Firms that inspect towers, bridges and plant, and survey land, need an electric hexacopter drone that lifts their own instruments as well as a steadied camera. We sell to suppliers who fit those instruments and pass the machine on, so the payload mounting is fixed, and the packs are the ones their customers already charge.

One person carries the drone from a van and sets it up by hand, without tools. It must be impossible to put it together wrongly, and a broken safety wire must never leave the rotors free to start. It works outdoors, in drizzle and dust, and lands on plain ground.

It is a mid-priced professional machine. We are a small metalworking and plastics shop. We have no laminating, and these numbers don't pay for injection tooling.

| Need | Target or limit |
|---|---|
| Volume | 80 a year |
| Rotor circle, axis to axis | 1,650 mm |
| Payload | 10 kg |
| Payload mounting | four M4 on a 120 mm square; room below for a box 140 × 140 × 400 mm |
| Take-off mass, however loaded | 25 kg at most |
| Empty mass, without packs and camera | 7 kg at most |
| Packs | 22.2 V, 30 Ah, 2.5 kg, 65 × 200 × 90 mm, 180 A |
| Supply | 44.4 V nominal |
| Flight with 3 kg of payload | 1 hour, at 2,300 W on average |
| Full lift | 1.75 times the take-off weight |
| Largest piece when packed | 900 × 700 × 800 mm high |
| Level landing at 25 kg | 1.5 m/s |
| Camera's view | all round, and from level to straight down |

**Design reasoning**

**What 25 kg asks of six rotors**

At 25 kg each rotor carries 25 × 9.81 / 6 = 41 N in hover. I size rotors, arms and frame for 80 N a rotor, which makes 480 N, or 1.96 times the weight.

On a 1,650 mm circle, neighbouring rotors are 825 mm apart. A 30 in propeller (762 mm) leaves 63 mm between tips. A 32 in one leaves 12 mm, too little for blades that flex. A 28 in one needs about 7% more power for the same lift, which comes straight out of the hour.

I drive each propeller directly from a flat outrunner of 95 rpm/V, which gives 0.1 N m per ampere. Hover at 25 kg takes 1.2 N m at 2,700 rpm, against 1.5 N m continuous. Full lift takes 2.5 N m at 3,900 rpm, against a peak of 2.7. Two 6902 bearings carry the rotor. Lift and the 60 N preload spring put 140 N on the upper one, far below its static rating of about 2 kN. A 40 A speed controller in each pod covers the 27 A peak.

A pack holds 22.2 × 30 = 666 Wh. An hour at 2,300 W needs 3.5 packs, and 44.4 V needs them in pairs, so I fit four, as two strings of two. With 10 kg of payload four packs break the 25 kg limit, so the drone then flies on the inner pair. That single string must bear the whole 6 × 27 = 162 A, within the packs' 180 A. Each string therefore gets its own plugs, 8 AWG leads and current sensor.

**Packing into a van**

The arms must fold or come off. Suppose they fold down. The propellers then face outward, about 70 mm off the arms, so even with two arms along the length, a 700 mm width puts the hinges at most 350 / sin 60° − 70 = 334 mm out. A blade turned along its arm reaches 491 + 381 = 872 mm below the hinge, more than the whole height. Turned aside far enough to fit the height, it sticks out past the width. So the arms come off.

Each arm ends in a 50 mm spigot, 40 mm long, which enters a socket on the body, and a captive M56 × 2 collar draws the shoulders together by hand. At full lift the joint carries 80 × 0.503 = 40 N m. A pin in the socket meets a keyway in the spigot, on top for clockwise rotors and below for the others, so an arm of the wrong hand won't go home. The electrical connector floats by 0.5 mm and mates in the same movement. A nylon pellet keeps the collar from shaking loose.

For the arm itself, a straight 48 × 1 mm tube would add about 0.55 kg over six arms. I roll a cone from 0.6 mm 5052 sheet instead, 48 mm at the root and 35 mm at the tip, and weld it along one side. Just beyond the spigot it sees 80 × 0.465 = 37 N m on 1,000 mm³, or 37 MPa, which suits a softened weld.

**Keeping the load out of the shell**

A carbon body could be skin and frame in one, but we can't laminate. A nylon body of that kind would be far too soft, and it would creep under its screws. So the shell mainly keeps the weather out, and a metal frame inside carries the arms.

Each socket is screwed to a 6 mm 7075 rib on edge. The rib pushes on a 2.5 mm deck above and pulls on a 2 mm belly plate below. The moment at the deck's edge is 80 × 0.677 = 54 N m, which over 57 mm makes 950 N in each plate. Ribs are milled, and both plates are laser-cut. Where frame screws pass the belly, metal pilots and limiters take the clamping.

The shell and the pods are PA6, rotationally moulded. Their moulds bear no pressure, and they give a hollow body with six stubs in one piece. The wall varies, so stubs and holes are bored afterwards. The lid is formed from ABS sheet and held by two draw latches. Its lip seal wipes the skirt sideways, so two bumpers alone set its height. A peg lets the lid on one way only, because it carries the compass.

**Touching down**

Two arches of 20 × 1.2 mm 7075 tube stand on skids 734 mm apart. The payload face is 453 mm over the floor, and the camera ball clears it by 296 mm.

If the feet slide on landing, leg and sleeve together give 0.0476 mm per newton, or 84 N/mm for four legs. With the rotors still carrying the weight, the force is 1.5 × √(84,000 × 25) = 2,170 N, or 543 N a leg. A full payload moves the centre of mass 10 mm aft, which puts up to 6% more on the rear legs, or 577 N. At the root that is 577 × 0.264 = 152 N m on 314 mm³, or 485 MPa, against about 500 for the alloy. If the feet grip, the arch is stiffer. I estimate 1,040 N a leg then, but the ground's inward push relieves the root, and the milled 6061 rails see about 200 MPa. Each side comes off with two shoulder screws.

**Camera, wiring and the stop**

The camera sits in a ball under the nose, on three direct-drive motors and soft dampers. Pan has a slip ring and carries no weight about its axis while the drone is level. Roll must hold the 28 g tilt motor 24.5 mm off its axis, 7 mN m against 60. Tilt has 30 mN m for a 45 g camera near its axis. The links are printed PA12 with cable ducts inside. The payload face sits 30 mm aft so that a box clears the panning camera. That shifts the centre of mass by about 10 mm, or 2% of a rotor's thrust.

Arm wires run inside the tubes, with spare length in each pod for plugging. A transistor on the distribution board holds all six throttle lines off unless a loop through the arming switch and the receiver's run contact is closed. A broken lead therefore means stop. In flight that would drop the drone, so from lift-off to landing the flight controller latches the release with a train of pulses. These can only hold a loop that was closed, and they end if the controller dies. A break then only warns. The pilot's command to stop also comes through the receiver's data lead, and ends the pulses.

**Building and servicing it**

Antennas, latches and seal go on the shell first, then belly plate, ribs and sockets go in. Each rib's nose turns its socket true while the epoxy is still soft. Board, flight controller, gear frame and deck follow, then legs, camera and arms. Motor, plate and speed controller are joined on the bench, dropped onto two dowels and screwed from below. They come out the same way.

**Check against the brief**

- Volume: every process suits 80 a year. Cost: not costed, so whether it is mid-priced stays open until parts and hours are priced.
- Rotor circle: met, 1,650 mm.
- Payload: 10 kg is met on paper in flight, on two packs, for about half an hour until they are empty. For landing with it, see below.
- Payload mounting: met, with 453 mm of height. The camera clears the box by 4 mm at rest; sway on its dampers is to be tested.
- Empty mass: missed. I budgeted 6.9 kg, which makes 17.3 kg with four packs and camera. In aluminium and nylon I estimate 9.5 kg empty. That is the price of having no laminate. Losing 2.5 kg would take bought-in carbon. Will the buyer pay for it or take the mass?
- Take-off mass: to be tested within the instructions, missed outside them. On that estimate it is 22.9 kg with 3 kg of payload and 24.9 kg with 10 kg, a margin of only 0.1 kg. By themselves, the instructions can't stop anyone from flying 10 kg on four packs, which makes 29.9 kg and is over the limit. So the flight controller stops the rotors if the lift for 27 kg doesn't raise the drone, to be tested. Rotor speed shows lift too roughly for a cut-off nearer the permitted 24.9 kg, so a smaller excess is still missed unless the payload is weighed. A mount that weighs it has still to be worked out, and isn't in the model.
- Packs and supply: met, 44.4 V. Each 65 mm pack has a 66 mm bay, and the stops' foam pads stand 199 mm apart, so they press on its 200 mm.
- Flight time: 2,664 Wh at 2,300 W lasts 69 minutes to empty. At 22.9 kg the shafts take about 1,780 W, which leaves 23% for losses. To be tested.
- Full lift: 1.96 by calculation at 44.4 V. It falls as the packs run down, so it is to be tested.
- Packed size: met. The body is 760 × 586 × 703 mm, and an arm with its propeller turned across is about 765 × 610 mm and lies flat.
- Set-up by hand: met with collars, latches, buckles and plugs. Carrying by one person: met, as body, camera and six arms make about 9.9 kg together, and the packs go in singly at 2.5 kg.
- No wrong assembly: met for where arms and lid go, missed for propellers and loose collars; the check on the packs is to be tested. An arm that is pushed home has power before its collar is turned, so each collar needs a contact that keeps the rotors stopped until it is tight. These contacts aren't in the model yet. On a shared screw circle, a propeller that has been unscrewed would fit a motor of either hand. So clockwise ones have a circle of 24 mm and the others one of 22 mm, which sets each hole 1 mm off a wrong thread, with only 0.2 mm of play. But the hub is alike on both faces, so a propeller can still be screwed on upside down, where it lifts less. The screws enter the adapter by 20 − 14 = 6 mm. A 2 mm pin in each adapter, 25° round from a screw and 8 mm high, with a hole for it in the hub, would hold a flipped propeller out of their reach. The pins aren't in the model yet. The packs' four plugs are alike, but any two packs at one end make 2 × 22.2 = 44.4 V, and two at opposite ends close no circuit. An ideal diode in each string keeps one string from charging the other. It has four 1.5 mΩ transistors side by side, which make 162² × 0.0015 / 4 = 10 W of heat at the peak. The flight controller reads each pack through a tap between the two, and won't start unless all are equally full.
- Landing: not shown, even when level. The legs see 485 MPa against about 500, with almost no margin, which is too close for an estimate. A 1.5 mm wall would bring that to about 430 MPa but add 0.12 kg, more than the take-off mass has left, so weight must be saved elsewhere first. If the feet grip, 10 kg pulls with 10 × (4 × 1,040 / 25 + 9.8) = 1,760 N on four screws, each 35 mm inside its rail. That is 15.4 N m. A 3 mm payload plate of 6061 has 25 mm³ there and would see 620 MPa against about 275, unless the instrument's own base is stiff enough to share it. So the plate is 5 mm thick, which gives 69 mm³ and 223 MPa and costs 0.08 kg. A landing taken by one skid alone could bend its legs: at 1.5 m/s they would see √2 × 485 = 686 MPa, and tubes for that would add nearly 0.5 kg. So the flight controller slows the touchdown to 0.7 m/s, which makes 320 MPa, to be tested.
- View: the camera points everywhere it should, with endless pan and tilt from −30° to 100°. A clear view all round is missed: the legs cross it, and an instrument box hides what lies behind. Legs that fold in flight would cost mass, so I ask the buyer: will turning the drone do?
- Stop loop, drizzle and dust: to be tested. The motors are open to the air that cools them.

One weak spot remains. I estimate the arm's first bending mode at 26 Hz, below the lightest hover at 35 Hz. Each rotor passes through it on run-up, so rotors are balanced to G6.3, and the arm's swing there is to be measured.

The propellers' pins, the collars' contacts, the legs' wall, the mount that weighs the payload, the costing and the buyer's answers to both questions hold up the release of the model that follows.

design.py (build123d, millimetres) builds the pieces and their assembly, and ends with product, the parts list, where each made piece names the folder of its shop programs. Part 1 of 4:

FILE: design.py
"""Industrial inspection hexacopter, 1650 mm wheelbase. The nose points to -y."""

import functools
import math

from build123d import *


# An outline is a list of corners: (u, v) is sharp, (u, v, r) is rounded, (u, v, -c) is chamfered.

# Layout. Heights of body, arm and motor are measured from the plane of the arms.
ARMS, ARM_STEP = 6, 60
ROTOR_R = 825
ARM_Z = 565
BLADE_ANGLE = {-1: 101, 1: 87}  # against the arm, for clockwise and anticlockwise rotors
CLEAR = {2.5: 2.9, 3: 3.4, 4: 4.5}  # clearance holes
SUNK_D, SUNK_H = 8.96, 2.48  # head of an ISO 10642 M4 screw
GLUE = 0.15  # bond line
# Every machine screw has a nylon locking patch, and those that pass the shell or the lid are bedded in sealant.
# No screw of the frame clamps the nylon shell: a post's pilot or a limiter, longer than the thickest wall, carries its preload.

SHELL_WALL = 2
BELLY, WAIST, RIM = -71, 10, 79
BELLY_R, WAIST_R = 197, 208
OPENING_R, OPENING_FLAT = 172, 157  # the deck and four packs pass it
SHOULDER_ANGLE = 20
COAMING_STEP, COAMING_R, COAMING_FOOT, COAMING_DRAFT = 63, 183.5, 64.5, 4  # the shell steps in under the lid's skirt, and the step drains outward
STEP_R = WAIST_R - (COAMING_STEP - WAIST) * math.tan(math.radians(SHOULDER_ANGLE))
RIM_R = COAMING_R - (RIM - COAMING_FOOT) * math.tan(math.radians(COAMING_DRAFT))
HULL = [(0, BELLY), (BELLY_R, BELLY, 30), (WAIST_R, WAIST, 90), (STEP_R, COAMING_STEP, 4), (COAMING_R, COAMING_FOOT, 3), (RIM_R, RIM, 4), (0, RIM)]
FLOOR = BELLY + SHELL_WALL
STUB_END, STUB_D, STUB_BLEND = 307, 57, 15
STUB_BORE, STUB_BORE_L = 53.8, 60  # bored through to the flare, since the moulded wall varies by a fifth
FLARE = [(175, 87, 58), (185, 78, 54), (195, 69, 50), (205, 60, 45.5), (215, 51, 41), (225, 42.5, 36.5),
         (235, 35.5, 32.5), (245, 31, 30), (255, 29, 28.8), (265, STUB_D / 2, STUB_D / 2)]  # radius, half width, half height
PAD_FROM, PAD_END, PAD_W, PAD_TOP, PAD_EDGE = 180, 245, 44, 47, 6
MAST_X, ROD_X = 224, 258
ROD_Y, ROD_SEAT, ROD_PAD_D = 9, 29.5, 16  # a flat seat beside the rib
SMA_D, SMA_PITCH, SMA_HOLE = 6.35, 0.706, 6.5  # SMA bulkhead, 1/4-36
SWITCH_Y, SWITCH_HOLE = 124, 7.2
VENT_Y, VENT_HOLE = 92, 6
LAMP_Z, LAMP_D, LAMP_PITCH, LAMP_L, LAMP_BEZEL, LAMP_NUT = -34, 8, 0.75, 14, 11, (10, 2)  # in the tail
LIMITER_D, LIMITER_L, LIMITER_HEAD, LIMITER_FLANGE = 6, SHELL_WALL + 0.5, 10, 0.8
LIMITER_SEAT = FLOOR - LIMITER_L - LIMITER_FLANGE
GROMMET_HOLE, GROMMET_BORE, GROMMET_D, GROMMET_LIP = 6.5, 3.4, 9, 1.2  # it grips its cable
RIM_RING_R = 178  # a bonded ring keeps the coaming round and carries the bumpers
PAYLOAD_SOCKET_Y, PAYLOAD_SOCKET_D, PAYLOAD_PLUG_L = -93, 12, 36  # M12 connector of the gimbal or another payload

LID_WALL, LID_R, LID_EDGE, LID_TOP = 1.5, 190.5, 66, 121
LID_DRAFT, LID_SKIRT_TOP, DOME_R, LID_SHOULDER = 4, 84.5, 490, 7
BAND_W, BAND_END, BAND_DEPTH = 58, 165, 1.5
STEP_OUTSIDE, STEP_INSIDE = 0.25, 2.4  # run of a step over its rise
SEAT_R, SEAT_TOP = 36, 121.5
PUCK_D, PUCK_H, PUCK_CIRCLE, PUCK_LEAD_Y, PUCK_RECESS = 70, 16, 22, 72, (50, 0.8)
# The gasket's lip hangs outward from the coaming and wipes the skirt, so it doesn't lift the lid. It reaches 10 when free, and the gap is
# 5.5, or 3.6 to 7.4 as the two mouldings scatter: the lip is always bent by 2.6 or more, and the skirt never meets the shell.
GASKET_Z, GASKET_FOOT, GASKET_T, GASKET_REACH, GASKET_FREE = 71, 8, 1.2, 5.8, 10
BUMPER_D, BUMPER_H, LID_LIFT = 19, 9.6, 40  # the bumpers alone set the lid's height: each latch draws it 1.3 into one, with about 50 N
BUMPER_Y = (OPENING_FLAT + RIM_RING_R) / 2
PEG_AT, PEG_D, PEG_TIP, PEG_NOTCH = (30, -OPENING_FLAT), 12, RIM - 8, 13  # the lid goes on one way only, so that its compass points ahead

# Latches, at nose and tail
LEAF = 1
LID_SCREW_Z = 76
LATCH_Z, LATCH_SCREWS, KEEPER_SCREW = 57, (-8, -18), 5.5
KEEPER_TAB, KEEPER_KNEE, KEEPER_BEND = (12, 11), 7.2, 63  # its tab lies over the lid's shoulder
LATCH_PIVOT, BAIL_PIVOT, HOOK = (0, 7.5), (-11, 3.2), (-4.2, 3.8)  # shut, the bail lies 2 past centre
BAIL_D, BAIL_W, LATCH_OPEN = 1.8, 18, 90
INSERT_D, INSERT_SHANK, INSERT_HEAD, INSERT_FLANGE, INSERT_THREAD = 4.2, 1.5, 9.5, 1, 5.5

SHEET, DECK_T, RIB_T = 2, 2.5, 6
DECK_Z, DECK_R, DECK_PLAY, DECK_HATCH = -12, 148, 0.1, 76  # a hexagon between the ribs' shoulders, open over the board
DECK_TOP = DECK_Z + DECK_T
DECK_WINDOWS = [[(82, 6, 4), (135, 6, 4), (99, 69, 4), (47, 69, 4)], [(135, 30, 3), (135, 72, 3), (111, 72, 3)], [(57, 86, 3), (89, 86, 3), (73, 114, 3)]]  # a quarter of them
DECK_END_WINDOW = [(43, 86, 4), (60, 116, 4), (-60, 116, 4), (-43, 86, 4)]
RIB_FROM, RIB_END, RIB_FOOT, RIB_NOSE, RIB_PRONG = 110.5, 269.5, FLOOR + SHEET, 24, 8.5
TENON_END, TENON_H, TENON_SLIDE, RELIEF = 118.5, 1.8, 4, 2.2
RIB = [(RIB_FROM, RIB_FOOT - TENON_H, -0.5), (TENON_END, RIB_FOOT - TENON_H), (TENON_END, RIB_FOOT + RELIEF, 2.1), (TENON_END + 2 * RELIEF, RIB_FOOT + RELIEF, 2.1),
       (TENON_END + 2 * RELIEF, RIB_FOOT), (151, RIB_FOOT, 12), (242, -RIB_NOSE, 30), (RIB_END, -RIB_NOSE, -0.5), (RIB_END, RIB_PRONG - RIB_NOSE),
       (256, RIB_PRONG - RIB_NOSE, 3), (256, RIB_NOSE - RIB_PRONG, 3), (RIB_END, RIB_NOSE - RIB_PRONG), (RIB_END, RIB_NOSE, -0.5), (214, RIB_NOSE, 20), (DECK_R, DECK_TOP),
       (DECK_R, DECK_Z - RELIEF, 2.1), (DECK_R - 2 * RELIEF, DECK_Z - RELIEF, 2.1), (DECK_R - 2 * RELIEF, DECK_Z), (RIB_FROM, DECK_Z, 2)]
RIB_WINDOWS = [[(117.5, -57.5), (146.5, -61.5), (146.5, -17.5), (117.5, -17.5)], [(153.5, -60), (194, -41), (153.5, -15.5)], [(153, -12.5), (197.5, -40.5), (213.5, 18.5)],
               [(200, -38.5), (242, -18.5), (215.5, 17.5)], [(217, 19.5), (243.5, -18), (253.5, -18), (253.5, 19.5)]]
RIB_WINDOW_R = 2.5
RIB_LEAD, SLOT_LEAD = 0.8, 0.5  # the rib is faced to its thickness, and these chamfers catch a socket that is 3 degrees off
TOP_SCREWS, FOOT_SCREW, NOSE_SCREW, NOSE_THREAD = (120, 136), 130, RIB_NOSE - RIB_PRONG / 2, 10
BELLY_HUB, BELLY_HOLE, BELLY_SPOKE, BELLY_REACH = 50, 22, 14, 137
UNIT_X, UNIT_Z, UNIT_L, UNIT_H, UNIT_T, UNIT_SCREWS = 132, -44, 46, 28, 14, 18
POST_Y, POST_FLATS, POST_THREAD, POST_PILOT = 105, 10, 13, (8, LIMITER_L)
POST_L = DECK_Z - FLOOR

# Supply and avionics
PACK = (65, 200, 90)  # 6S 30 Ah pouch pack on edge
CRADLE_Y, CRADLE_W, CRADLE_T, CRADLE_END, CRADLE_SCREW = 78, 20, 2, 147, 143  # two cradles lie across the deck
PACK_PITCH, FIN_T, FIN_H, CRADLE_PEG = 69, 3, 28, 5  # each pack has a bay between two fins, so the inner pair may fly alone
PACK_X = [(k - 1.5) * PACK_PITCH for k in range(4)]
PAD_L, PAD_T = 56, 3
PACK_LIFT = CRADLE_T + PAD_T
PACK_Z = DECK_TOP + PACK_LIFT
STRAP_Y, STRAP_W, STRAP_T, STRAP_BAR, STRAP_LAP = 50, 20, 1.5, 6, (5, 35)  # each strap stays on the deck, sewn round a bar at each edge
BUCKLE = (32, 26, 7)  # it lies on top of the packs, above the rim, and takes up the slack when only two fly
STOP, STOP_Y, STOP_L, STOP_PAD_T = (15, 20, 1.5), 111, 230, 10  # foot, height and wall of the angle at each end of the packs, whose pad presses on them
INLET, INLET_X, INLET_Y, INLET_SCREW, POLE = (34, 16), 34, 130, 21, 8.5  # QS10 panel sockets
LEAD_SOCKET_Y, LEAD_SOCKET_D, LEAD_PLUG_L = 130, 8, 26  # M8 connector of the lid's lead
PANEL_THREAD, PANEL_TAIL, PANEL_NUT, PLUG_THREAD = 12, 6, 2.5, 7  # both round connectors
BOARD_R, BOARD_T, BOARD_SCREW, BOARD_STAND = 72, 2, 30, 10
BOARD_TOP = RIB_FOOT + BOARD_STAND + BOARD_T
OUTPUT, OUTPUT_R, OUTPUT_POLE, OUTPUT_RISE = (16, 8, 8), 57, 3.6, 14  # XT60 sockets
TERMINAL_AT, TERMINAL_D, TERMINAL_H, TERMINAL_THREAD, LUG_T, LUG_D, LUG_L = (11, 57), 10, 10, 8, 1.5, 7.5, 19
THROTTLE_AT, THROTTLE_SIDES, FEED_AT, FEED_ARMS = (59.5, 17), (1, -1, 1) * 2, (53.5, 31), (0, 3, 5)  # on the board, seen from each arm
SENSE_AT, GATE_R, GATE_ANGLE = (44, 11), 52, 154
STOPS_AT, LAMP_SOCKET_AT = ((-42, 11.5), (-42, -2.5)), (-42, 4.5)
BOARD_HOLE, TERMINAL_HOLE, OUTPUT_HOLE = 3.2, 5.3, 4.5
SPACER_FLATS, STANDOFF_H, STANDOFF_STUD = 5.5, 15, 6  # four standoffs clamp the board, and carry the flight controller rigidly, 2.5 over the capacitors
PILOT, PILOT_SCREW = (44, 64, 14), 24  # flight controller, whose inertial units have isolators of their own
PILOT_Z = BOARD_TOP + STANDOFF_H + SHEET

# Arm coupling; z runs outward along the arm. Socket and spigot have the key on top for clockwise rotors and below for the others, so that no arm fits a wrong place.
COUPLING_D, THREAD_D, THREAD_PITCH, THREAD_ROOT = 50, 56, 2, 53.2  # H8/f7 spigot and M56 x 2
SOCKET_DEPTH, SOCKET_NOSE, SOCKET_FLANGE, SOCKET_RELIEF = 41, 15, 1.5, 4.5
SOCKET_D, CARRIER_BORE = STUB_BORE - 2 * GLUE, 47.6
BULKHEAD_T, BULKHEAD_RECESS, BULKHEAD_HOLE, RIB_SLOT = 3, 44, 8.5, RIB_T + 0.1  # the rib's nose lies in a slot behind the bulkhead
BULKHEAD_Z = RIB_END - STUB_END + BULKHEAD_T
SOCKET_OUTSIDE = [(THREAD_D / 2, SOCKET_NOSE, -1.4), (THREAD_D / 2, SOCKET_RELIEF), (THREAD_ROOT / 2, SOCKET_RELIEF),
                  (THREAD_ROOT / 2, SOCKET_FLANGE), (STUB_D / 2, SOCKET_FLANGE), (STUB_D / 2, 0), (SOCKET_D / 2, 0), (SOCKET_D / 2, -SOCKET_DEPTH, -0.5)]
SOCKET_INSIDE = [(COUPLING_D / 2, SOCKET_NOSE, -0.7), (COUPLING_D / 2, BULKHEAD_Z, 1), (0, BULKHEAD_Z)]
# The key meets the keyway's flare 22 from home and is true at 12; the connector meets at 8, and the O-ring never reaches the key.
KEY_D, KEY_HOLE, KEY_L, KEY_Z, KEY_TOP = 3, 2.98, 4, -4, 26.7
KEYWAY_W, KEYWAY_L, KEYWAY_MOUTH, KEYWAY_FLARE = 3.05, 23, 12, 9
PELLET_D, PELLET_L, PELLET_Z = 3, 2, 7  # the collar cuts its thread into this nylon pellet, which keeps it from shaking loose
PELLET_FLOOR = THREAD_D / 2 - PELLET_L - 0.05
JOINT_X = STUB_END + SOCKET_NOSE
SPIGOT_L, SPIGOT_FLANGE, SPIGOT_BOND, SPIGOT_BORE = 40, 3, 35, 43.8
SEAL_Z, SEAL_W, SEAL_ROOT, SEAL_BORE, SEAL_CORD = -9, 2, 47.6, 47.5, 1.5
COLLAR_D, COLLAR_L, COLLAR_LIP, COLLAR_THREAD, COLLAR_TURNS = 61, 19, 3, 12.5, 7
COLLAR_X = JOINT_X + SPIGOT_FLANGE + COLLAR_LIP - COLLAR_L
CARRIER_L, CARRIER_LIP, CARRIER_WALL, CARRIER_FLAT, NOTCH = 7, 1, 1.2, 22.2, (2.5, 3)  # its lugs lie in two notches of the spigot
PLUG_W, PLUG_H = 22, 16  # two power poles and a signal pair
JACK_SCREW, JACK_EAR, JACK_FLOAT, SHOULDER_D = 17, 2.5, 0.5, 4  # the jack floats on two shoulder screws

# It bears 38 MPa at 80 N. On its rib the arm rings at 26 Hz, a quarter under the lightest hover's 35 Hz, and the rotor passes through that as it runs up or
# slows; balanced to G6.3 it then swings by 0.3, which is 3 MPa in the tube. The flight controller's notch filters follow the rotors' speed.
TUBE_X, TUBE_END = JOINT_X + SPIGOT_FLANGE, 803
TUBE_L, TUBE_ROOT_D, TUBE_TIP_D, TUBE_WALL = TUBE_END - TUBE_X, 48, 35, 0.6
TUBE_TAPER = (TUBE_ROOT_D - TUBE_TIP_D) / 2 / TUBE_L
DRAIN_Z, DRAIN_D = 235, 3.5
RIVET_D, RIVET_GRIP, RIVET_Z, RIVET_HOLE, RIVET_ANGLE = 3, 2, 22, 3.1, 45  # two rivets underneath clock the bonded tube and keep the collar captive
BUNG_D, BUNG_T, BUNG_WIRE_Z, BUNG_WIRES = 35, 6, 12, ((5, 3.5), (-5, 3.5), (0, 2))  # place and size of each wire at the tip
BOND_R = TUBE_ROOT_D / 2 - TUBE_WALL - GLUE
SPIGOT_R, SPIGOT_END = COUPLING_D / 2 - 0.025, SPIGOT_FLANGE + SPIGOT_BOND
SPIGOT_OUTSIDE = [(SPIGOT_R, -SPIGOT_L, -0.5), (SPIGOT_R, 0), (THREAD_ROOT / 2, 0), (THREAD_ROOT / 2, SPIGOT_FLANGE),
                  (BOND_R, SPIGOT_FLANGE), (BOND_R - TUBE_TAPER * SPIGOT_BOND, SPIGOT_END, -0.3)]
SPIGOT_INSIDE = [(CARRIER_BORE / 2, -SPIGOT_L, -0.3), (CARRIER_BORE / 2, -13), (22.7, -12), (22.7, -4), (SPIGOT_BORE / 2, -2), (SPIGOT_BORE / 2, SPIGOT_END)]
COLLAR_OUTSIDE = [(COLLAR_D / 2, 0, -0.8), (COLLAR_D / 2, COLLAR_L, -1)]
COLLAR_INSIDE = [(THREAD_D / 2, 0), (THREAD_D / 2, COLLAR_L - COLLAR_LIP), (TUBE_ROOT_D / 2 + 0.3, COLLAR_L - COLLAR_LIP), (TUBE_ROOT_D / 2 + 0.3, COLLAR_L)]

POD_WALL, POD_BOTTOM, POD_TOP, POD_CORNER = 1.6, -26, 30, 11
POD_BARREL = [(57, POD_BOTTOM), (62.5, 1), (56.5, POD_TOP)]
NECK_X, NECK_L, NECK_D, NECK_BORE, NECK_FLARE = -67, 4, 39, 36.5, 2.5
AIR_HOLE, AIR_R, DRIVER_HOLE = 10, 37, 8  # the holes in the floor let in the cooling air and the screwdriver
PLATE_Z, PLATE_T, PLATE_W, PLATE_HOLE, PLATE_END = 21, 3, 52, 32.2, 40
MOUNT_L, MOUNT_D, MOUNT_W, MOUNT_FLANGE, MOUNT_FOOT = 22, 39.2, 56, 5, 10
MOUNT_SCREW, MOUNT_DOWEL_HOLE = (6.5, 23.5), 3.1  # motor, plate and controller drop onto two dowels as one wired unit, and are screwed from below
MOUNT_X = TUBE_END - ROTOR_R - MOUNT_L / 2
MOUNT_SOLE, POD_SCREW_HOLE = POD_BOTTOM + POD_WALL + GLUE, 4.1  # the pod's screw enters the tube, and sets the rotor's axis upright
ESC, ESC_X, ESC_SCREW, ESC_EAR = (26, 50, 13), 35, 30, 3
ESC_PLUG, ESC_PLUG_IN, ESC_PLUG_OUT, PHASE_X = (15, 6), 5, 6, 30
LOOP_FROM, LOOP_DROP, LOOP_Y, LOOP_Z = -10, 16, -44, -14  # the supply wires' spare length lets the unit be held over the pod and plugged in view
PLATE_WINDOW_X, PLATE_WINDOW = 25, (9, 20, 4)

# Motor: outrunner, 36 slots and 42 poles, on two 6902 bearings. Only their inner rings have a spacer, so the wave spring
# pushes through both rows of balls to the carrier's lip. Each rotor is balanced to G6.3 with putty once its magnets are in.
BEARING = (15, 28, 7)  # 6902
BASE_Z = PLATE_Z + PLATE_T
SPRING_H, SPACER_L, RING_L, SPACER_D = 2, 7, 2, 18
BEARING_Z = (BASE_Z + SPRING_H, BASE_Z + SPRING_H + BEARING[2] + SPACER_L)
CARRIER_H, LIP_Z = 24, SPRING_H + 2 * BEARING[2] + SPACER_L
CARRIER_PILOT, CIRCLIP_D, CIRCLIP_T, CIRCLIP_GROOVE = 32, 29.4, 1.2, 1.3  # DIN 472 for a 28 bore
MOTOR_SCREW_R, SPOKE_W, WINDOW_R = 21, 8, (16.5, 36.5)
STATOR_BORE, STATOR_D, STATOR_Z, STATOR_H, SLOTS, POLES = 76, 98, 8, 6, 36, 42
COIL_R = 44
CARRIER_TOP = [(16, CARRIER_H, -0.4), (16, STATOR_Z + STATOR_H), (STATOR_BORE / 2 - 0.05, STATOR_Z + STATOR_H, -0.4),
               (STATOR_BORE / 2 - 0.05, STATOR_Z), (39.5, STATOR_Z)]
CARRIER_BASE = [(39.5, STATOR_Z - 1.5), (26, STATOR_Z - 1.5), (26, 0, -0.4), (CARRIER_PILOT / 2, 0), (CARRIER_PILOT / 2, -PLATE_T, -0.4)]
CARRIER_SEAT = BEARING[1] + 0.02  # the upper bearing is bonded in, and the lower one slides
CARRIER_INSIDE = [(CARRIER_SEAT / 2, -PLATE_T, -0.4), (CARRIER_SEAT / 2, LIP_Z), (12.5, LIP_Z), (12.5, CARRIER_H)]
BELL_D, BELL_Z, BELL_HUB_R, BELL_HUB, BELL_H = 106, 29, 19.5, 20, 26
MAGNET_D, MAGNET_Z, MAGNET_H = 103.6, 1, 10
CONE = [(BELL_HUB_R, 24.2), (51, 17.6)]
BELL_OUTSIDE = [(BELL_HUB_R, BELL_H), *CONE, (BELL_D / 2, 15.6), (BELL_D / 2, 0)]
BELL_INSIDE = [(MAGNET_D / 2 + 0.05, 0, -0.3), (MAGNET_D / 2 + 0.05, MAGNET_Z + MAGNET_H), (50.8, MAGNET_Z + MAGNET_H), (50.8, 15.3),
               (28.5, BELL_HUB), (BEARING[0] / 2, BELL_HUB, -0.3), (BEARING[0] / 2, BELL_H)]
BELL_RIBS, BELL_RIB_ANGLE, BELL_PANEL, BELL_PANEL_R = 12, 4, 1.2, (22, 48)
OUTLET_Z, OUTLET_H, OUTLET_R, OUTLET_CUT = 11.5, 3, 59, 25  # the bell throws air out of twelve slots, and so draws it past controller and windings
ADAPTER_Z = BELL_Z + BELL_H
SHAFT_L, SHAFT_HEAD_D, SHAFT_HEAD, SHAFT_BORE, SHAFT_WEB = ADAPTER_Z - BEARING_Z[0] - 0.6, 17, 2, 12, 8
RETAINER_T = 3.5
ADAPTER_D, ADAPTER_H, ADAPTER_SCREW_R, ADAPTER_GRIP = 38, 7, 15, 3.5

# Propeller: bought, carbon, 30 x 10.5 in
HUB_D, HUB_H, HUB_BORE, HUB_PILOT = 32, 12, 10, 4
PROP_SCREW_R = {-1: 12, 1: 11}  # clockwise and anticlockwise rotors differ, so that no propeller fits a motor of the other hand
CLAMP_D, CLAMP_T = 30, 2
BLADE_LAND, ROOT_LAND, ROOT_BLEND = 0.7, 10, 36  # the edges thicken from this radius in, and flow into the hub
# radius, leading edge y and z, trailing edge y and z, thickness, camber
BLADE = [(3, 15.2, 6, -15.2, 6, 11.4, 0), (12, 15.2, 6.1, -15.2, 5.9, 11.3, 0), (22, 17, 7, -19, 4.6, 9.6, 0.4), (33, 21, 8.2, -28.5, 1.3, 7, 1.5), (46, 25.5, 9, -35.5, -2, 5.4, 2.4),
         (62, 27, 9, -37, -4, 4.7, 2.7), (82, 26.5, 9, -35, -4.5, 4.3, 2.7), (107, 25, 9, -32, -4.2, 4.1, 2.6), (140, 23.5, 9, -28, -3, 3.8, 2.3),
         (185, 21.5, 9, -23.5, -1, 3.3, 2), (235, 19, 9, -19, 2.2, 2.8, 1.6), (285, 16.5, 9, -14.5, 4.4, 2.3, 1.2), (325, 14.5, 9, -11, 5.7, 1.9, 0.9),
         (352, 12.8, 9, -8.8, 6.4, 1.6, 0.7), (368, 10.5, 9, -7.8, 6.9, 1.4, 0.5), (376, 6, 8.5, -7.3, 7, 1.2, 0.3), (381, -1, 7.8, -7, 7.1, 1, 0.1)]

TRACK, LEG_Y, LEG_TOP, LEG_D, LEG_WALL = 734, 158, 477, 20, 1.2
SLEEVE_L, SLEEVE_D, SLEEVE_WALL, SLEEVE_BORE, LEG_GRIP = 202, 24, 1.2, 22, 60
FERRULE_D, FERRULE_BORE, FERRULE_FLANGE, FERRULE_NOSE = SLEEVE_BORE - 0.08, LEG_D + 2 * GLUE, 2, (0.4, 4)  # bonded on the raw tube, it gives each leg a turned root
FERRULE_OUTSIDE = [(FERRULE_D / 2 - FERRULE_NOSE[0], -LEG_GRIP), (FERRULE_D / 2, FERRULE_NOSE[1] - LEG_GRIP), (FERRULE_D / 2, 0), (SLEEVE_D / 2, 0), (SLEEVE_D / 2, FERRULE_FLANGE)]
LEG_R = TRACK / 2 - SLEEVE_L / 2
SKID_Z, SKID_D, SKID_WALL, SKID_L = 13, 12, 1, 566
FOOT_Z, FOOT_H, FOOT_SEAT = 1, 66, 21
FOOT_OUTSIDE = [(10.9, FOOT_H), (12.5, 20), (12.5, 0, -1)]
FOOT_INSIDE = [(LEG_D / 2 + 0.1, FOOT_H), (LEG_D / 2 + 0.1, FOOT_SEAT), (9, FOOT_SEAT), (9, 3), (0, 3)]
CAP_D, CAP_L, CAP_DEPTH, CAP_BORE = 2 * SKID_Z, 24, 19, SKID_D - 0.4
RAIL_X, RAIL_T, RAIL_H, RAIL_END, RAIL_FLANGE = 95, 8, 35, 175, 3
# A shoulder screw passes through rail, sleeve, ferrule and leg, on the leg's neutral axis. 92 N of drag at the skid is 26 N m there,
# which shears the shoulder with 65 MPa and bears on the leg's two walls with 230 MPa at most.
LOCK_D, LOCK_L, LOCK_THREAD, LOCK_THREAD_L, LOCK_HEAD = 5, 35, 4, 8, (9, 4)
RAIL_TOP = ARM_Z + FLOOR - POST_PILOT[1]
RAIL_Z = RAIL_TOP - RAIL_H
PAYLOAD_SQUARE, PAYLOAD_BAR, PAYLOAD_T, RAIL_THREAD, CLINCH_D = 120, 22, 5, 9, 5.4  # four M4 on a 120 square; a landing with 10 kg puts 223 MPa in the plate
PAYLOAD_Y = 30  # so far aft that a payload of 140 square clears the panning gimbal; 10 kg there is trimmed out by 2% of thrust
PAYLOAD_ROWS = (PAYLOAD_Y - PAYLOAD_SQUARE / 2, PAYLOAD_Y + PAYLOAD_SQUARE / 2)
PAYLOAD_NUTS, PAYLOAD_SCREWS = ([Pos(s * x, y) for y in PAYLOAD_ROWS for s in (1, -1)] for x in (PAYLOAD_SQUARE / 2, RAIL_X))
# The rail is a truss, with a K between post and eye. A landing at 1.5 m/s and 25 kg puts 1040 N on each leg, and 200 MPa in the rail.
RAIL_LOW, RAIL_HIGH, RAIL_NODE, RAIL_WINDOW_R = RAIL_FLANGE, RAIL_H - RAIL_FLANGE, 15, 3
RAIL_MIDDLE = [[(-27, RAIL_LOW), (27, RAIL_LOW), (0, RAIL_HIGH)], [(3, RAIL_HIGH), (57, RAIL_HIGH), (30, RAIL_LOW)],
               [(-57, RAIL_HIGH), (-3, RAIL_HIGH), (-19, RAIL_NODE), (-41, RAIL_NODE)]]
RAIL_ENDS = [[(33, RAIL_LOW), (87, RAIL_LOW), (60, RAIL_HIGH)], [(63, RAIL_HIGH), (100, RAIL_HIGH), (100, RAIL_NODE), (79, RAIL_NODE)], [(110, 6), (122, 18.5), (110, 30)],
             [(113, RAIL_HIGH), (123, 23), (142, 23), (147, RAIL_HIGH)], [(113, RAIL_LOW), (123, 14), (142, 14), (147, RAIL_LOW)]]
RAIL_WINDOWS = RAIL_MIDDLE + [[(s * x, y) for x, y in window] for window in RAIL_ENDS for s in (1, -1)]

# Gimbal, measured from the middle of its ball
GIMBAL_Y, DAMPER_AT, HANGER_L, GIMBAL_PLATE = -118, 40, 20, 96
DAMPER_D, DAMPER_H = 10, 15
GIMBAL_SLOT_R, GIMBAL_SLOT = 33, (50, 16)
PAN_MOTOR, ROLL_MOTOR, TILT_MOTOR = (42, 20, 14), (35, 15, 12), (28, 13, 9.5)  # diameter, height, screw circle radius
PAN_Z, ROLL_Y, PAN_ARM_T, PAN_ARM_W, PAN_ARM_BEND = 64, 61, 11, 22, 30
GIMBAL_Z = RAIL_Z - PAYLOAD_T - DAMPER_H - HANGER_L - SHEET - PAN_MOTOR[1] - PAN_Z
BALL_R, BALL_FLAT, BALL_WALL, BALL_SCREW_Z = 36, 30, 2, 26
EAR_X, EAR_D, YOKE_T, YOKE_H, YOKE_BEND = 31, 38, 8, 18, 20
YOKE_Y = ROLL_Y - ROLL_MOTOR[1] - YOKE_T / 2
CAMERA, LENS_D, LENS_Y = (26, 28, 26), 22, -34
DUCT_D, MOTOR_BORE, PAN_TERMINALS, GIMBAL_GRIP, PIVOT_L = 4.6, 7, 5, 4.5, 14
PIVOT_BEARING, PIVOT_SEAT = (4, 9, 4), 9.1  # 684

UP = (Align.CENTER, Align.CENTER, Align.MIN)
DOWN = (Align.CENTER, Align.CENTER, Align.MAX)
CUT = Mode.SUBTRACT
OVER = Rot(180, 0, 0)
QUARTERS = [(1, 1), (-1, 1), (-1, -1), (1, -1)]


def blended(corners, closed=True):
    """Each corner as its points: one if sharp, two for a chamfer, three for an arc."""
    runs = []
    for k, corner in enumerate(corners):
        here = Vector(*corner[:2])
        if len(corner) == 2 or not closed and k in (0, len(corners) - 1):
            runs.append((here,))
            continue
        back, on = ((Vector(*corners[j % len(corners)][:2]) - here).normalized() for j in (k - 1, k + 1))
        half, size = math.acos(back.dot(on)) / 2, corner[2]
        if size < 0:
            runs.append((here - back * size, here - on * size))
        else:
            leg = size / math.tan(half)
            runs.append((here + back * leg, here + (back + on).normalized() * (size / math.sin(half) - size), here + on * leg))
    return runs


def outline(corners, plane=Plane.XY):
    runs = blended(corners)
    with BuildSketch(plane) as sketch:
        with BuildLine():
            for run, following in zip(runs, runs[1:] + runs[:1]):
                if len(run) > 1:
                    (Line if len(run) == 2 else ThreePointArc)(*run)
                if (run[-1] - following[0]).length > 1e-6:
                    Line(run[-1], following[0])
        make_face()
    return sketch.sketch


def inset(corners, wall):
    """An open run of corners, moved to its left by wall."""
    moved = []
    for a, b, c in zip([None] + corners, corners, corners[1:] + [None]):
        ways = [(Vector(*q[:2]) - Vector(*p[:2])).normalized() for p, q in ((a, b), (b, c)) if p and q]
        first, last = (Vector(-way.Y, way.X) for way in (ways[0], ways[-1]))
        at = Vector(*b[:2]) + (first + last) * (wall / (1 + first.dot(last)))
        moved.append((at.X, at.Y, *[r - math.copysign(wall, first.cross(last).Z) for r in b[2:]]))
    return moved


def polar(radius, count, first=0):
    return [Rot(0, 0, first + 360 * k / count) * Pos(radius, 0) for k in range(count)]


def square(x, y, z=0):
    return [Pos(a * x, b * y, z) for a, b in QUARTERS]


def flank(radius, height, angle, z):
    """The tangent plane at height z on the nose side of a cone through (radius, height)."""
    return Pos(0, -radius + (z - height) * math.tan(math.radians(angle)), z) * Rot(90 - angle, 0, 0)


# Places on the body
TAIL = Rot(0, 0, 180)
LATCH_AT = flank(WAIST_R, WAIST, SHOULDER_ANGLE, LATCH_Z)
KEEPER_AT = flank(LID_R, LID_EDGE, LID_DRAFT, LID_SCREW_Z)
HOOK_AT = (LATCH_AT.inverse() * KEEPER_AT * Pos(0, *HOOK)).position
ENDS = (Pos(), TAIL)
BODY_FITTINGS = [end * LATCH_AT * Pos(0, u) for end in ENDS for u in LATCH_SCREWS]
LID_FITTINGS = [end * KEEPER_AT * Pos(s * KEEPER_SCREW, 0) for end in ENDS for s in (1, -1)]
LEAD_AT = Pos(0, 0, LID_TOP - DOME_R) * Rot(-math.degrees(math.asin(PUCK_LEAD_Y / DOME_R)), 0, 0) * Pos(0, 0, DOME_R)
PUCK_SCREWS = [Pos(0, 0, SEAT_TOP) * place for place in polar(PUCK_CIRCLE, 3, 30)]
MASTS = [side * Pos(MAST_X, 0, PAD_TOP) for side in ENDS]
RODS = [side * Pos(ROD_X, ROD_Y, -ROD_SEAT) * OVER for side in ENDS]
UNDER = Pos(0, 0, BELLY) * OVER
LAMP_AT = TAIL * flank(WAIST_R, WAIST, math.degrees(math.atan2(BELLY_R - WAIST_R, WAIST - BELLY)), LAMP_Z)
LIMITERS = polar(FOOT_SCREW, ARMS) + square(BOARD_SCREW, BOARD_SCREW)
STUBS = [Rot(0, 0, ARM_STEP * k) * Plane.YZ.offset(STUB_END).location for k in range(ARMS)]
SHELL_HOLES = [*[(place, INSERT_D + 2 * GLUE) for place in BODY_FITTINGS], *[(place, SMA_HOLE) for place in MASTS + RODS],
               *[(place * UNDER, POST_PILOT[0] + 2 * GLUE) for place in square(RAIL_X, POST_Y)],
               *[(place * UNDER, LIMITER_D - 0.1) for place in LIMITERS], (LAMP_AT, LAMP_D + 0.2),
               *[(Pos(0, y) * UNDER, d) for y, d in ((SWITCH_Y, SWITCH_HOLE), (VENT_Y, VENT_HOLE), (PAYLOAD_SOCKET_Y, PAYLOAD_SOCKET_D + 0.2))]]
RIB_SCREWS = [place for radius in TOP_SCREWS for place in polar(radius, ARMS)]
STOP_SCREWS = square(RAIL_X, POST_Y) + [place for place in polar(TOP_SCREWS[0], ARMS) if abs(place.position.Y) > 1]
TERMINALS = [end * Pos(s * TERMINAL_AT[0], TERMINAL_AT[1]) for end in ENDS for s in (1, -1)]
LID_HOLES = [*[(place, CLEAR[2.5]) for place in LID_FITTINGS], *[(place, CLEAR[3]) for place in PUCK_SCREWS], (LEAD_AT, GROMMET_HOLE)]
GIMBAL_SCREWS = {motor: [Pos(place.position) for place in polar(motor[2], 3, 90)] for motor in (PAN_MOTOR, ROLL_MOTOR, TILT_MOTOR)}
PAN_AT = Pos(0, 0, PAN_Z + PAN_MOTOR[1]) * OVER
ROLL_AT = Pos(0, ROLL_Y, 0) * Rot(90, 0, 180)
TILT_AT = Pos(-EAR_X, 0, 0) * Rot(0, 90, 180)


# Body

@functools.cache
def hull(wall=0, end=STUB_END, tip=0):
    """The body's skin as a solid, or the room that lies wall inside it."""
    with BuildPart() as stub:
        for k, (x, *halves) in enumerate(FLARE):
            before, after = FLARE[max(k - 1, 0)], FLARE[min(k + 1, len(FLARE) - 1)]
            lean = [math.hypot(1, (after[i] - before[i]) / (after[0] - before[0])) if k < len(FLARE) - 1 else 1 for i in (1, 2)]
            with BuildSketch(Plane.YZ.offset(x)):
                Ellipse(halves[0] - wall * lean[0], halves[1] - wall * lean[1])
        loft()
        with BuildSketch(Plane.YZ.offset(FLARE[-1][0])):
            Circle(STUB_D / 2 - wall)
        extrude(amount=end - FLARE[-1][0])
        if tip:
            fillet(stub.edges().sort_by(Axis.X)[-1], tip)
    with BuildPart() as pad:
        with BuildSketch(Plane.XY.offset(WAIST)):
            with Locations(((PAD_FROM + PAD_END) / 2, 0)):
                RectangleRounded(PAD_END - PAD_FROM - 2 * wall, PAD_W - 2 * wall, 10 - wall)
        extrude(amount=PAD_TOP - WAIST - wall)
        fillet(pad.edges().group_by(Axis.Z)[-1], PAD_EDGE - wall)
    with BuildPart() as seat:
        with Locations((ROD_X, ROD_Y, wall - ROD_SEAT)):
            Cylinder(ROD_PAD_D / 2 - wall, ROD_PAD_D, align=UP)
        fillet(seat.edges().sort_by(Axis.Z)[0], 2.5 - wall)
    with BuildPart() as skin:
        revolve(outline(inset(HULL, wall), Plane.XZ.rotated((0, 0, ARM_STEP / 2))), Axis.Z)
        with PolarLocations(0, ARMS):
            add(stub.part)
        fillet([e for e in skin.edges().filter_by(GeomType.BSPLINE) if math.hypot((e @ 0.5).X, (e @ 0.5).Y) < WAIST_R], STUB_BLEND + wall)
        with PolarLocations(0, 2):
            add([pad.part, seat.part])
    return skin.part


def opening():
    """Round, but for a ledge under each bumper; the one at the nose is notched for the lid's peg."""
    with BuildSketch() as hole:
        Circle(OPENING_R)
        Rectangle(2 * WAIST_R, 2 * OPENING_FLAT, mode=Mode.INTERSECT)
        fillet([v for v in hole.vertices() if abs(v.Y) > 1], 20)
        with Locations(PEG_AT):
            Circle(PEG_NOTCH / 2)
    return hole.sketch


def make_body_shell():
    with BuildPart() as shell:
        add(hull())
        add(hull(SHELL_WALL, STUB_END + 1), mode=CUT)
        extrude(Pos(0, 0, RIM) * opening(), 1.5 * SHELL_WALL, both=True, mode=CUT)
        with Locations(*STUBS):
            Cylinder(STUB_BORE / 2, STUB_BORE_L, align=DOWN, mode=CUT)
        for d in sorted({d for _, d in SHELL_HOLES}):
            with Locations(*[place for place, size in SHELL_HOLES if size == d]):
                Cylinder(d / 2, 4 * SHELL_WALL, mode=CUT)
    return shell.part


def make_rim_ring():
    with BuildPart() as rim:
        Cylinder(RIM_RING_R, SHEET, align=UP)
        extrude(opening(), SHEET, mode=CUT)
    return rim.part


def dome(wall, edge):
    centre, radius = LID_TOP - DOME_R, DOME_R - wall
    skirt = [(LID_R - wall - (z - LID_EDGE) * math.tan(math.radians(LID_DRAFT)), z) for z in (edge, LID_SKIRT_TOP - wall)]
    on_dome = lambda r: (r, centre + math.sqrt(radius ** 2 - r ** 2))
    with BuildPart() as solid:
        with BuildSketch(Plane.XZ) as section:
            with BuildLine():
                Polyline(on_dome(0), (0, edge), skirt[0], on_dome(skirt[1][0]))
                ThreePointArc(on_dome(skirt[1][0]), on_dome(LID_R / 2), on_dome(0))
            make_face()
            fillet(section.vertices().sort_by_distance(skirt[1])[0], LID_SHOULDER - wall)
        revolve(axis=Axis.Z)
    return solid.part


def lid_skin(wall=0, edge=LID_EDGE):
    """The dome with its two crossed bands and the receiver's seat."""
    run, shift, reach = STEP_INSIDE if wall else STEP_OUTSIDE, 0.8 * wall, 3
    centre, radius = LID_TOP - DOME_R, DOME_R - wall - BAND_DEPTH / 2
    side = lambda t: (BAND_W / 2 + shift + run * t, centre + math.sqrt(radius ** 2 - BAND_W ** 2 / 4) + t)
    slope = math.asin(BAND_END / DOME_R)
    end = lambda t: tuple(Vector(0, centre) + Vector(shift + run * t, radius + t).rotate(Axis.Z, -math.degrees(slope)))[:2]
    with BuildPart() as band:
        section = outline([side(-reach), side(reach), *[(-u, z) for u, z in (side(reach), side(-reach))]], Plane.XZ)
        across = Axis((0, 0, centre), (1, 0, 0))
        revolve(section.rotate(across, -30), across, 60)
        revolve(outline([(0, LID_EDGE), end(-reach), end(reach), (LID_R, LID_TOP + 10), (0, LID_TOP + 10)], Plane.XZ), Axis.Z, mode=Mode.INTERSECT)
    with BuildPart() as bands:
        with PolarLocations(0, 2, 45, 180):
            add(band.part)
        add(dome(wall + BAND_DEPTH, edge), mode=CUT)
    with BuildPart() as skin:
        add(dome(wall, edge))
        add(bands.part, mode=CUT)
        with Locations((0, 0, SEAT_TOP - wall)):
            Cone(SEAT_R - 1.5 * wall + 1.3 * run, SEAT_R - 1.5 * wall, 5, align=DOWN)
    return skin.part


def make_lid():
    with BuildPart() as lid:
        add(lid_skin())
        add(lid_skin(LID_WALL, LID_EDGE - 1), mode=CUT)
        for place, d in LID_HOLES:
            with Locations(place):
                Cylinder(d / 2, 4 * LID_WALL, mode=CUT)
    return lid.part


def make_lid_peg():
    with BuildPart() as peg:
        with Locations((*PEG_AT, PEG_TIP)):
            Cylinder(PEG_D / 2, LID_TOP - PEG_TIP, align=UP)
        chamfer(peg.edges().sort_by(Axis.Z)[0], 3)
        add(dome(LID_WALL + GLUE, LID_EDGE), mode=Mode.INTERSECT)
    return peg.part


# Where the screws enter the rib's edges, and the length of thread behind each
RIB_THREADS = [*[(Pos(x, DECK_Z, RIB_T / 2) * Rot(-90, 0, 0), 7) for x in TOP_SCREWS], (Pos(FOOT_SCREW, RIB_FOOT, RIB_T / 2) * Rot(90, 0, 0), 9.5),
               *[(Pos(RIB_END, s * NOSE_SCREW, RIB_T / 2) * Rot(0, 90, 0), NOSE_THREAD) for s in (1, -1)]]


def make_rib():
    """It lies flat: x along the arm, y up."""
    with BuildPart() as rib:
        extrude(outline(RIB), RIB_T, dir=(0, 0, 1))
        extrude(outline([(0, 0), (RIB_END, 0, -RIB_LEAD), (RIB_END, RIB_T, -RIB_LEAD), (0, RIB_T)], Plane.XZ), RIB_END, both=True, mode=Mode.INTERSECT)
        for window in RIB_WINDOWS:
            extrude(outline([(*corner, RIB_WINDOW_R) for corner in window]), RIB_T, both=True, mode=CUT)
        with Locations((UNIT_X - UNIT_SCREWS, UNIT_Z), (UNIT_X + UNIT_SCREWS, UNIT_Z)):
            Hole(CLEAR[3] / 2)
        for place, depth in RIB_THREADS:
            with Locations(place):
                Cylinder(1.5, depth, align=DOWN, mode=CUT)
                Cylinder(1.25, depth + 2.5, align=DOWN, mode=CUT)
    return rib.part


def make_belly_plate():
    with BuildPart() as plate:
        with BuildSketch() as star:
            Circle(BELLY_HUB)
            with PolarLocations(0, ARMS // 2, 0, 180):
                SlotOverall(2 * BELLY_REACH, BELLY_SPOKE)
            fillet([v for v in star.vertices() if abs(math.hypot(v.X, v.Y) - BELLY_HUB) < 1e-4], 8)
            Circle(BELLY_HOLE, mode=CUT)
            with Locations(*polar(TENON_END, ARMS)):
                Rectangle(TENON_END - RIB_FROM + TENON_SLIDE, RIB_T + 0.2, align=(Align.MAX, Align.CENTER), mode=CUT)
            with Locations(*polar(FOOT_SCREW, ARMS), *square(BOARD_SCREW, BOARD_SCREW)):
                Circle(CLEAR[3] / 2, mode=CUT)
        extrude(amount=SHEET)
    return plate.part


def make_battery_deck():
    edge = DECK_R - DECK_PLAY
    quarter = [(edge, edge * math.tan(math.radians(ARM_STEP / 2))), (edge * math.tan(math.radians(ARM_STEP / 4)), edge)]
    with BuildPart() as deck:
        extrude(outline([(a * x, b * y, 10) for a, b in QUARTERS for x, y in quarter[::a * b]]), DECK_T)
        for a, b in QUARTERS:
            for window in DECK_WINDOWS + [DECK_END_WINDOW] * (a > 0):
                extrude(outline([(a * x, b * y, r) for x, y, r in window]), DECK_T, both=True, mode=CUT)
        with BuildSketch() as holes:
            RegularPolygon(DECK_HATCH, ARMS)
            fillet(holes.vertices(), 10)
            with Locations(*square(edge - STRAP_BAR - STRAP_T, STRAP_Y)):
                RectangleRounded(2 * STRAP_T, STRAP_W + 0.6, 0.3)
            with Locations(*RIB_SCREWS):
                Circle(CLEAR[3] / 2)
            with Locations(*square(RAIL_X, POST_Y)):
                Circle(CLEAR[4] / 2)
            with Locations(*square(INLET_X, INLET_Y)):
                RectangleRounded(INLET[0] + 0.6, INLET[1] + 0.6, 1)
                with GridLocations(2 * INLET_SCREW, 0, 2, 1):
                    Circle(CLEAR[3] / 2)
            for x, d in ((PACK_PITCH, CRADLE_PEG + 0.3), (CRADLE_SCREW, 3)):
                with Locations(*square(x, CRADLE_Y)):
                    Circle(d / 2)
            with Locations((0, LEAD_SOCKET_Y)):
                Circle(LEAD_SOCKET_D / 2 + 0.15)
        extrude(amount=DECK_T, mode=CUT)
    return deck.part


def make_deck_post():
    """Its pilot passes through the belly, in sealant, and bears on the gear rail."""
    pilot, low = POST_PILOT
    with BuildPart() as post:
        with BuildSketch():
            RegularPolygon(POST_FLATS / 2, 6, major_radius=False)
        extrude(amount=POST_L)
        revolve(outline([(0, 0), (pilot / 2, 0), (pilot / 2, -low, -0.3), (0, -low)], Plane.XZ), Axis.Z)
        with Locations(Pos(0, 0, POST_L), Pos(0, 0, -low) * OVER):
            Cylinder(2, POST_THREAD, align=DOWN, mode=CUT)
            Cylinder(1.65, POST_THREAD + 3, align=DOWN, mode=CUT)
    return post.part

def make_pack_cradle():
    """Its pegs stand in the deck and take the packs' side load; the fins are pointed, to lead the packs in."""
    with BuildPart() as cradle:
        with BuildSketch():
            RectangleRounded(2 * CRADLE_END, CRADLE_W, 4)
            with GridLocations(2 * CRADLE_SCREW, 0, 2, 1):
                Circle(CLEAR[3] / 2, mode=CUT)
        extrude(amount=CRADLE_T)
        side = [(FIN_T / 2, 0), (FIN_T / 2, FIN_H - 4), (0.5, FIN_H)]
        fin = extrude(outline(side + [(-x, z) for x, z in side[::-1]], Plane.XZ), CRADLE_W / 2, both=True, mode=Mode.PRIVATE)
        with GridLocations(PACK_PITCH, 0, len(PACK_X) + 1, 1):
            add(fin)
        with GridLocations(2 * PACK_PITCH, 0, 2, 1):
            Cylinder(CRADLE_PEG / 2, DECK_T + 0.5, align=DOWN)
        chamfer(cradle.edges().group_by(Axis.Z)[0], 0.5)
    return cradle.part


def make_battery_pad():
    with BuildPart() as pad:
        with BuildSketch():
            RectangleRounded(PAD_L, CRADLE_W, 3)
        extrude(amount=PAD_T)
    return pad.part


STOP_SECTION = [(0, 0), (STOP[0], 0), (STOP[0], STOP[2]), (STOP[2], STOP[2]), (STOP[2], STOP[1]), (0, STOP[1])]
STOP_HOLES = [(Pos(place.position.X, place.position.Y + STOP_Y, STOP[2]), CLEAR[4 if abs(place.position.X) == RAIL_X else 3]) for place in STOP_SCREWS if place.position.Y < 0]


def make_pack_stop():
    """Its heel lies along x, and its foot points to +y, under the packs."""
    with BuildPart() as stop:
        extrude(outline(STOP_SECTION, Plane.YZ), STOP_L / 2, both=True)
        for place, d in STOP_HOLES:
            with Locations(place):
                Hole(d / 2)
    return stop.part


def make_stop_pad():
    with BuildPart() as pad:
        with BuildSketch():
            RectangleRounded(STOP_L, STOP[1] - PACK_LIFT, 2)
        extrude(amount=STOP_PAD_T)
    return pad.part


def make_controller_plate():
    with BuildPart() as plate:
        with BuildSketch():
            RectangleRounded(2 * BOARD_SCREW + 12, 2 * BOARD_SCREW + 12, 6)
            RectangleRounded(30, 34, 6, mode=CUT)
            with Locations(*square(BOARD_SCREW, BOARD_SCREW), (0, PILOT_SCREW), (0, -PILOT_SCREW)):
                Circle(CLEAR[3] / 2, mode=CUT)
        extrude(amount=SHEET)
    return plate.part


def make_distribution_board():
    with BuildPart() as board:
        with BuildSketch():
            Circle(BOARD_R)
            with Locations(*square(BOARD_SCREW, BOARD_SCREW)):
                Circle(BOARD_HOLE / 2, mode=CUT)
            with Locations(*TERMINALS):
                Circle(TERMINAL_HOLE / 2, mode=CUT)
            with Locations(*[place * Pos(0, s * OUTPUT_POLE) for place in polar(OUTPUT_R, ARMS) for s in (1, -1)]):
                Circle(OUTPUT_HOLE / 2, mode=CUT)
        extrude(amount=BOARD_T)
    return board.part


# Arm

BULKHEAD_HOLES = square(9.5, 14.5)  # they lighten it


def bulkhead_window():
    return outline([(a * (PLUG_W / 2 + JACK_FLOAT + 0.2), b * (PLUG_H / 2 + JACK_FLOAT + 0.2), 2.1) for a, b in QUARTERS])


def make_arm_socket():
    back = BULKHEAD_Z - BULKHEAD_T
    with BuildPart() as socket:
        revolve(outline([*SOCKET_OUTSIDE, (0, -SOCKET_DEPTH), *SOCKET_INSIDE[::-1]], Plane.XZ), Axis.Z)
        with Locations((0, 0, back)):
            Cylinder(BULKHEAD_RECESS / 2, SOCKET_DEPTH + back, align=DOWN, mode=CUT)
        slot = [(RIB_SLOT / 2, back), (RIB_SLOT / 2, SLOT_LEAD - SOCKET_DEPTH), (RIB_SLOT / 2 + SLOT_LEAD, -SOCKET_DEPTH)]
        extrude(outline(slot + [(-x, z) for x, z in slot[::-1]], Plane.XZ), STUB_D / 2, both=True, mode=CUT)
        with BuildSketch(Plane.XY.offset(back)):
            add(bulkhead_window())
            for places, d in ((polar(NOSE_SCREW, 2, 90), CLEAR[3]), (polar(JACK_SCREW, 2), 3), (BULKHEAD_HOLES, BULKHEAD_HOLE)):
                with Locations(*places):
                    Circle(d / 2)
        extrude(amount=BULKHEAD_T, mode=CUT)
        for floor, z, d in ((0, KEY_Z, KEY_HOLE), (PELLET_FLOOR, PELLET_Z, PELLET_D + 0.1)):
            with BuildSketch(Plane.XZ.offset(-floor)):
                with Locations((0, z)):
                    Circle(d / 2)
            extrude(amount=-STUB_D, mode=CUT)
    return socket.part


def keyway():
    """Seen from outside: x across it, and y along the spigot."""
    half, mouth = KEYWAY_W / 2, KEYWAY_MOUTH / 2
    side = [(mouth, -SPIGOT_L - 5), (mouth, -SPIGOT_L), (half, KEYWAY_FLARE - SPIGOT_L, 6), (half, KEYWAY_L - SPIGOT_L, half - 0.1)]
    return side + [(-x, *rest) for x, *rest in side[::-1]]


def tube_radius(z):
    return TUBE_ROOT_D / 2 - TUBE_TAPER * z


def on_tube(z, angle=0):
    """The tube's surface, so many degrees round from its underside; z points out."""
    return Rot(0, 0, angle) * Pos(0, -tube_radius(z), z) * Rot(90, 0, 0)


SPIGOT_HOLES = [Pos(0, 0, SPIGOT_FLANGE) * on_tube(RIVET_Z, RIVET_ANGLE + 90 * k) for k in range(4)]  # for the rivets of either hand of arm


def make_arm_spigot():
    with BuildPart() as spigot:
        revolve(outline(SPIGOT_OUTSIDE + SPIGOT_INSIDE[::-1], Plane.XZ), Axis.Z)
        with BuildSketch(Plane.XZ):
            with Locations((SEAL_ROOT / 2, SEAL_Z)):
                Rectangle(SEAL_W, SEAL_W, align=(Align.MIN, Align.CENTER))
        revolve(axis=Axis.Z, mode=CUT)
        extrude(outline(keyway(), Plane.XZ), COUPLING_D, dir=(0, 1, 0), mode=CUT)
        with Locations((0, 0, -SPIGOT_L)):
            Box(STUB_D, *NOTCH, align=UP, mode=CUT)
        with Locations(*SPIGOT_HOLES):
            Cylinder(RIVET_HOLE / 2, 2 * RIVET_GRIP, align=DOWN, mode=CUT)
    return spigot.part


def make_arm_collar():
    with BuildPart() as collar:
        revolve(outline(COLLAR_OUTSIDE + COLLAR_INSIDE[::-1], Plane.XZ), Axis.Z)
    return collar.part


def plug_section(more=0):
    """The keyed outline of the arm connector."""
    w, h = PLUG_W / 2 + more, PLUG_H / 2 + more
    return [(w, h, 1), (-w, h, 1), (-w, -h, -3), (w, -h, -3)]


def make_plug_carrier():
    """Its flats let the key pass."""
    radius = CARRIER_BORE / 2 - GLUE
    with BuildPart() as carrier:
        revolve(outline([(0, -CARRIER_LIP), (radius + 1, -CARRIER_LIP), (radius + 1, 0), (radius, 0), (radius, CARRIER_L, -0.4), (0, CARRIER_L)], Plane.XZ), Axis.Z)
        Box(2 * radius + 1.9, NOTCH[0] - 0.2, NOTCH[1] - 0.3, align=UP)
        Box(STUB_D, 2 * CARRIER_FLAT, STUB_D, mode=Mode.INTERSECT)
        with BuildSketch(Plane.XY.offset(0.5)):
            Circle(radius - CARRIER_WALL)
            Rectangle(STUB_D, 2 * (CARRIER_FLAT - CARRIER_WALL), mode=Mode.INTERSECT)
            add(outline(plug_section(GLUE + CARRIER_WALL)), mode=CUT)
        extrude(amount=CARRIER_L, mode=CUT)
        extrude(outline(plug_section(GLUE)), CARRIER_L, both=True, mode=CUT)
    return carrier.part


TUBE_HOLES = [*[(on_tube(RIVET_Z, s * RIVET_ANGLE), RIVET_HOLE) for s in (1, -1)], (on_tube(DRAIN_Z), DRAIN_D), (on_tube(TUBE_L - MOUNT_L / 2), POD_SCREW_HOLE)]


def make_arm_tube():
    with BuildPart() as tube:
        Cone(tube_radius(0), tube_radius(TUBE_L), TUBE_L, align=UP)
        Cone(tube_radius(0) - TUBE_WALL, tube_radius(TUBE_L) - TUBE_WALL, TUBE_L, align=UP, mode=CUT)
        for place, d in TUBE_HOLES:
            with Locations(place):
                Cylinder(d / 2, 4 * TUBE_WALL, mode=CUT)
    return tube.part


def make_wire_bung():
    """It holds the wires off the tube's edge, and keeps spray out of the arm."""
    with BuildPart() as bung:
        with BuildSketch():
            Circle(BUNG_D / 2)
            for x, d in BUNG_WIRES:
                with Locations((x, BUNG_WIRE_Z)):
                    Circle(d / 2, mode=CUT)
        extrude(amount=BUNG_T)
    return bung.part


def pod_skin(wall=0, spare=0):
    """The bowl and its neck as a solid; the moulding is closed, spare beyond the rim and the neck's end."""
    low, widest, rim = [(r - wall, z) for r, z in POD_BARREL]
    low = (low[0] + wall / 3, low[1] + wall)
    neck = NECK_D / 2 - wall
    flare = [(NECK_X + NECK_L, neck), (NECK_X + NECK_L + 15, neck + NECK_FLARE), (NECK_X + NECK_L + 15, 0)]
    with BuildPart() as skin:
        with BuildSketch(Plane.XZ) as section:
            with BuildLine():
                Polyline((0, rim[1] + spare), (0, low[1]), low)
                barrel = ThreePointArc(low, widest, rim)
                crown = barrel @ 1 + barrel % 1 * spare / (barrel % 1).Y
                Polyline(*[rim] * bool(spare), crown, (0, crown.Y))
            make_face()
            fillet(section.vertices().sort_by_distance(low)[0], POD_CORNER - wall)
            if spare:
                fillet(section.vertices().sort_by_distance(crown)[0], 6)
        revolve(axis=Axis.Z)
        revolve(outline([(NECK_X - spare, 0), (NECK_X - spare, neck, *[6] * bool(spare)), *flare]), Axis.X)
    return skin.part


NECK_AT = Plane.YZ.offset(NECK_X).location * OVER
MOUNT_SCREWS, MOUNT_DOWELS = [Pos(MOUNT_X, 0) * place for place in square(*MOUNT_SCREW)], [Pos(MOUNT_X, s * MOUNT_SCREW[1]) for s in (1, -1)]
POD_HOLES = [(Pos(0, 0, POD_BOTTOM) * place * OVER, d) for places, d in (
    (polar(MOTOR_SCREW_R, 4, 45) + [place for place in polar(AIR_R, 8, 22.5) if place.position.X > MOUNT_X], AIR_HOLE), (MOUNT_SCREWS, DRIVER_HOLE), ([Pos(MOUNT_X, 0)], CLEAR[4])) for place in places]


def make_motor_pod():
    with BuildPart() as pod:
        add(pod_skin())
        add(pod_skin(POD_WALL), mode=CUT)
        with Locations(NECK_AT):
            Cylinder(NECK_BORE / 2, 2 * NECK_L, align=DOWN, mode=CUT)
        for place, d in POD_HOLES:
            with Locations(place):
                Cylinder(d / 2, 4 * POD_WALL, mode=CUT)
    return pod.part


def mount_section():
    half, ring, sole = MOUNT_W / 2, MOUNT_D / 2, MOUNT_SOLE
    with BuildSketch() as section:
        Circle(ring)
        with Locations((0, PLATE_Z - MOUNT_FLANGE / 2)):
            RectangleRounded(2 * half, MOUNT_FLANGE, 1)
        with Locations((0, sole)):
            Rectangle(MOUNT_FOOT, -sole, align=(Align.CENTER, Align.MIN))
        fillet([v for v in section.vertices() if abs(math.hypot(v.X, v.Y) - ring) < 1e-4 and abs(v.Y) > 1], 3.2)
    return section.sketch


def mount_bore(z):
    """The radius of the bore, which follows the tube's taper."""
    return tube_radius(TUBE_L - MOUNT_L / 2 + z) + GLUE


def make_motor_mount():
    """It lies flat: z runs along the arm, and y points up."""
    with BuildPart() as mount:
        extrude(mount_section(), MOUNT_L / 2, both=True)
        Cone(mount_bore(-MOUNT_L / 2), mount_bore(MOUNT_L / 2), MOUNT_L, mode=CUT)
        chamfer(mount.edges().filter_by(GeomType.CIRCLE).filter_by(lambda edge: edge.is_closed), 0.4)
        with Locations(Pos(0, MOUNT_SOLE) * Rot(90, 0, 0)):
            Cylinder(2, MOUNT_D / 2, align=DOWN, mode=CUT)
        for places, d in ((MOUNT_SCREWS, CLEAR[3]), (MOUNT_DOWELS, KEY_HOLE)):
            with Locations(*[Pos(place.position.Y, PLATE_Z, place.position.X - MOUNT_X) * Rot(-90, 0, 0) for place in places]):
                Cylinder(d / 2, MOUNT_FLANGE, align=DOWN, mode=CUT)
    return mount.part


PLATE_THREADS = MOUNT_SCREWS + [Pos(ESC_X, s * ESC_SCREW) for s in (1, -1)]


def make_motor_plate():
    tail, ear = MOUNT_X - MOUNT_L / 2, ESC_SCREW + 5
    edge = [(PLATE_END, ear, 4), (ESC_X - 5, ear, 4), (ESC_X - 12, PLATE_W / 2 - 3, 8), (0, PLATE_W / 2, 40), (tail, MOUNT_W / 2, 3)]
    with BuildPart() as plate:
        with BuildSketch():
            add(outline(edge + [(x, -y, r) for x, y, r in edge[::-1]]))
            with Locations((PLATE_WINDOW_X, 0)):
                RectangleRounded(*PLATE_WINDOW, mode=CUT)
            Circle(PLATE_HOLE / 2, mode=CUT)
            for places, d in ((polar(MOTOR_SCREW_R, 4, 45), CLEAR[4]), (MOUNT_DOWELS, MOUNT_DOWEL_HOLE), (PLATE_THREADS, 3)):
                with Locations(*places):
                    Circle(d / 2, mode=CUT)
        extrude(amount=PLATE_T)
    return plate.part
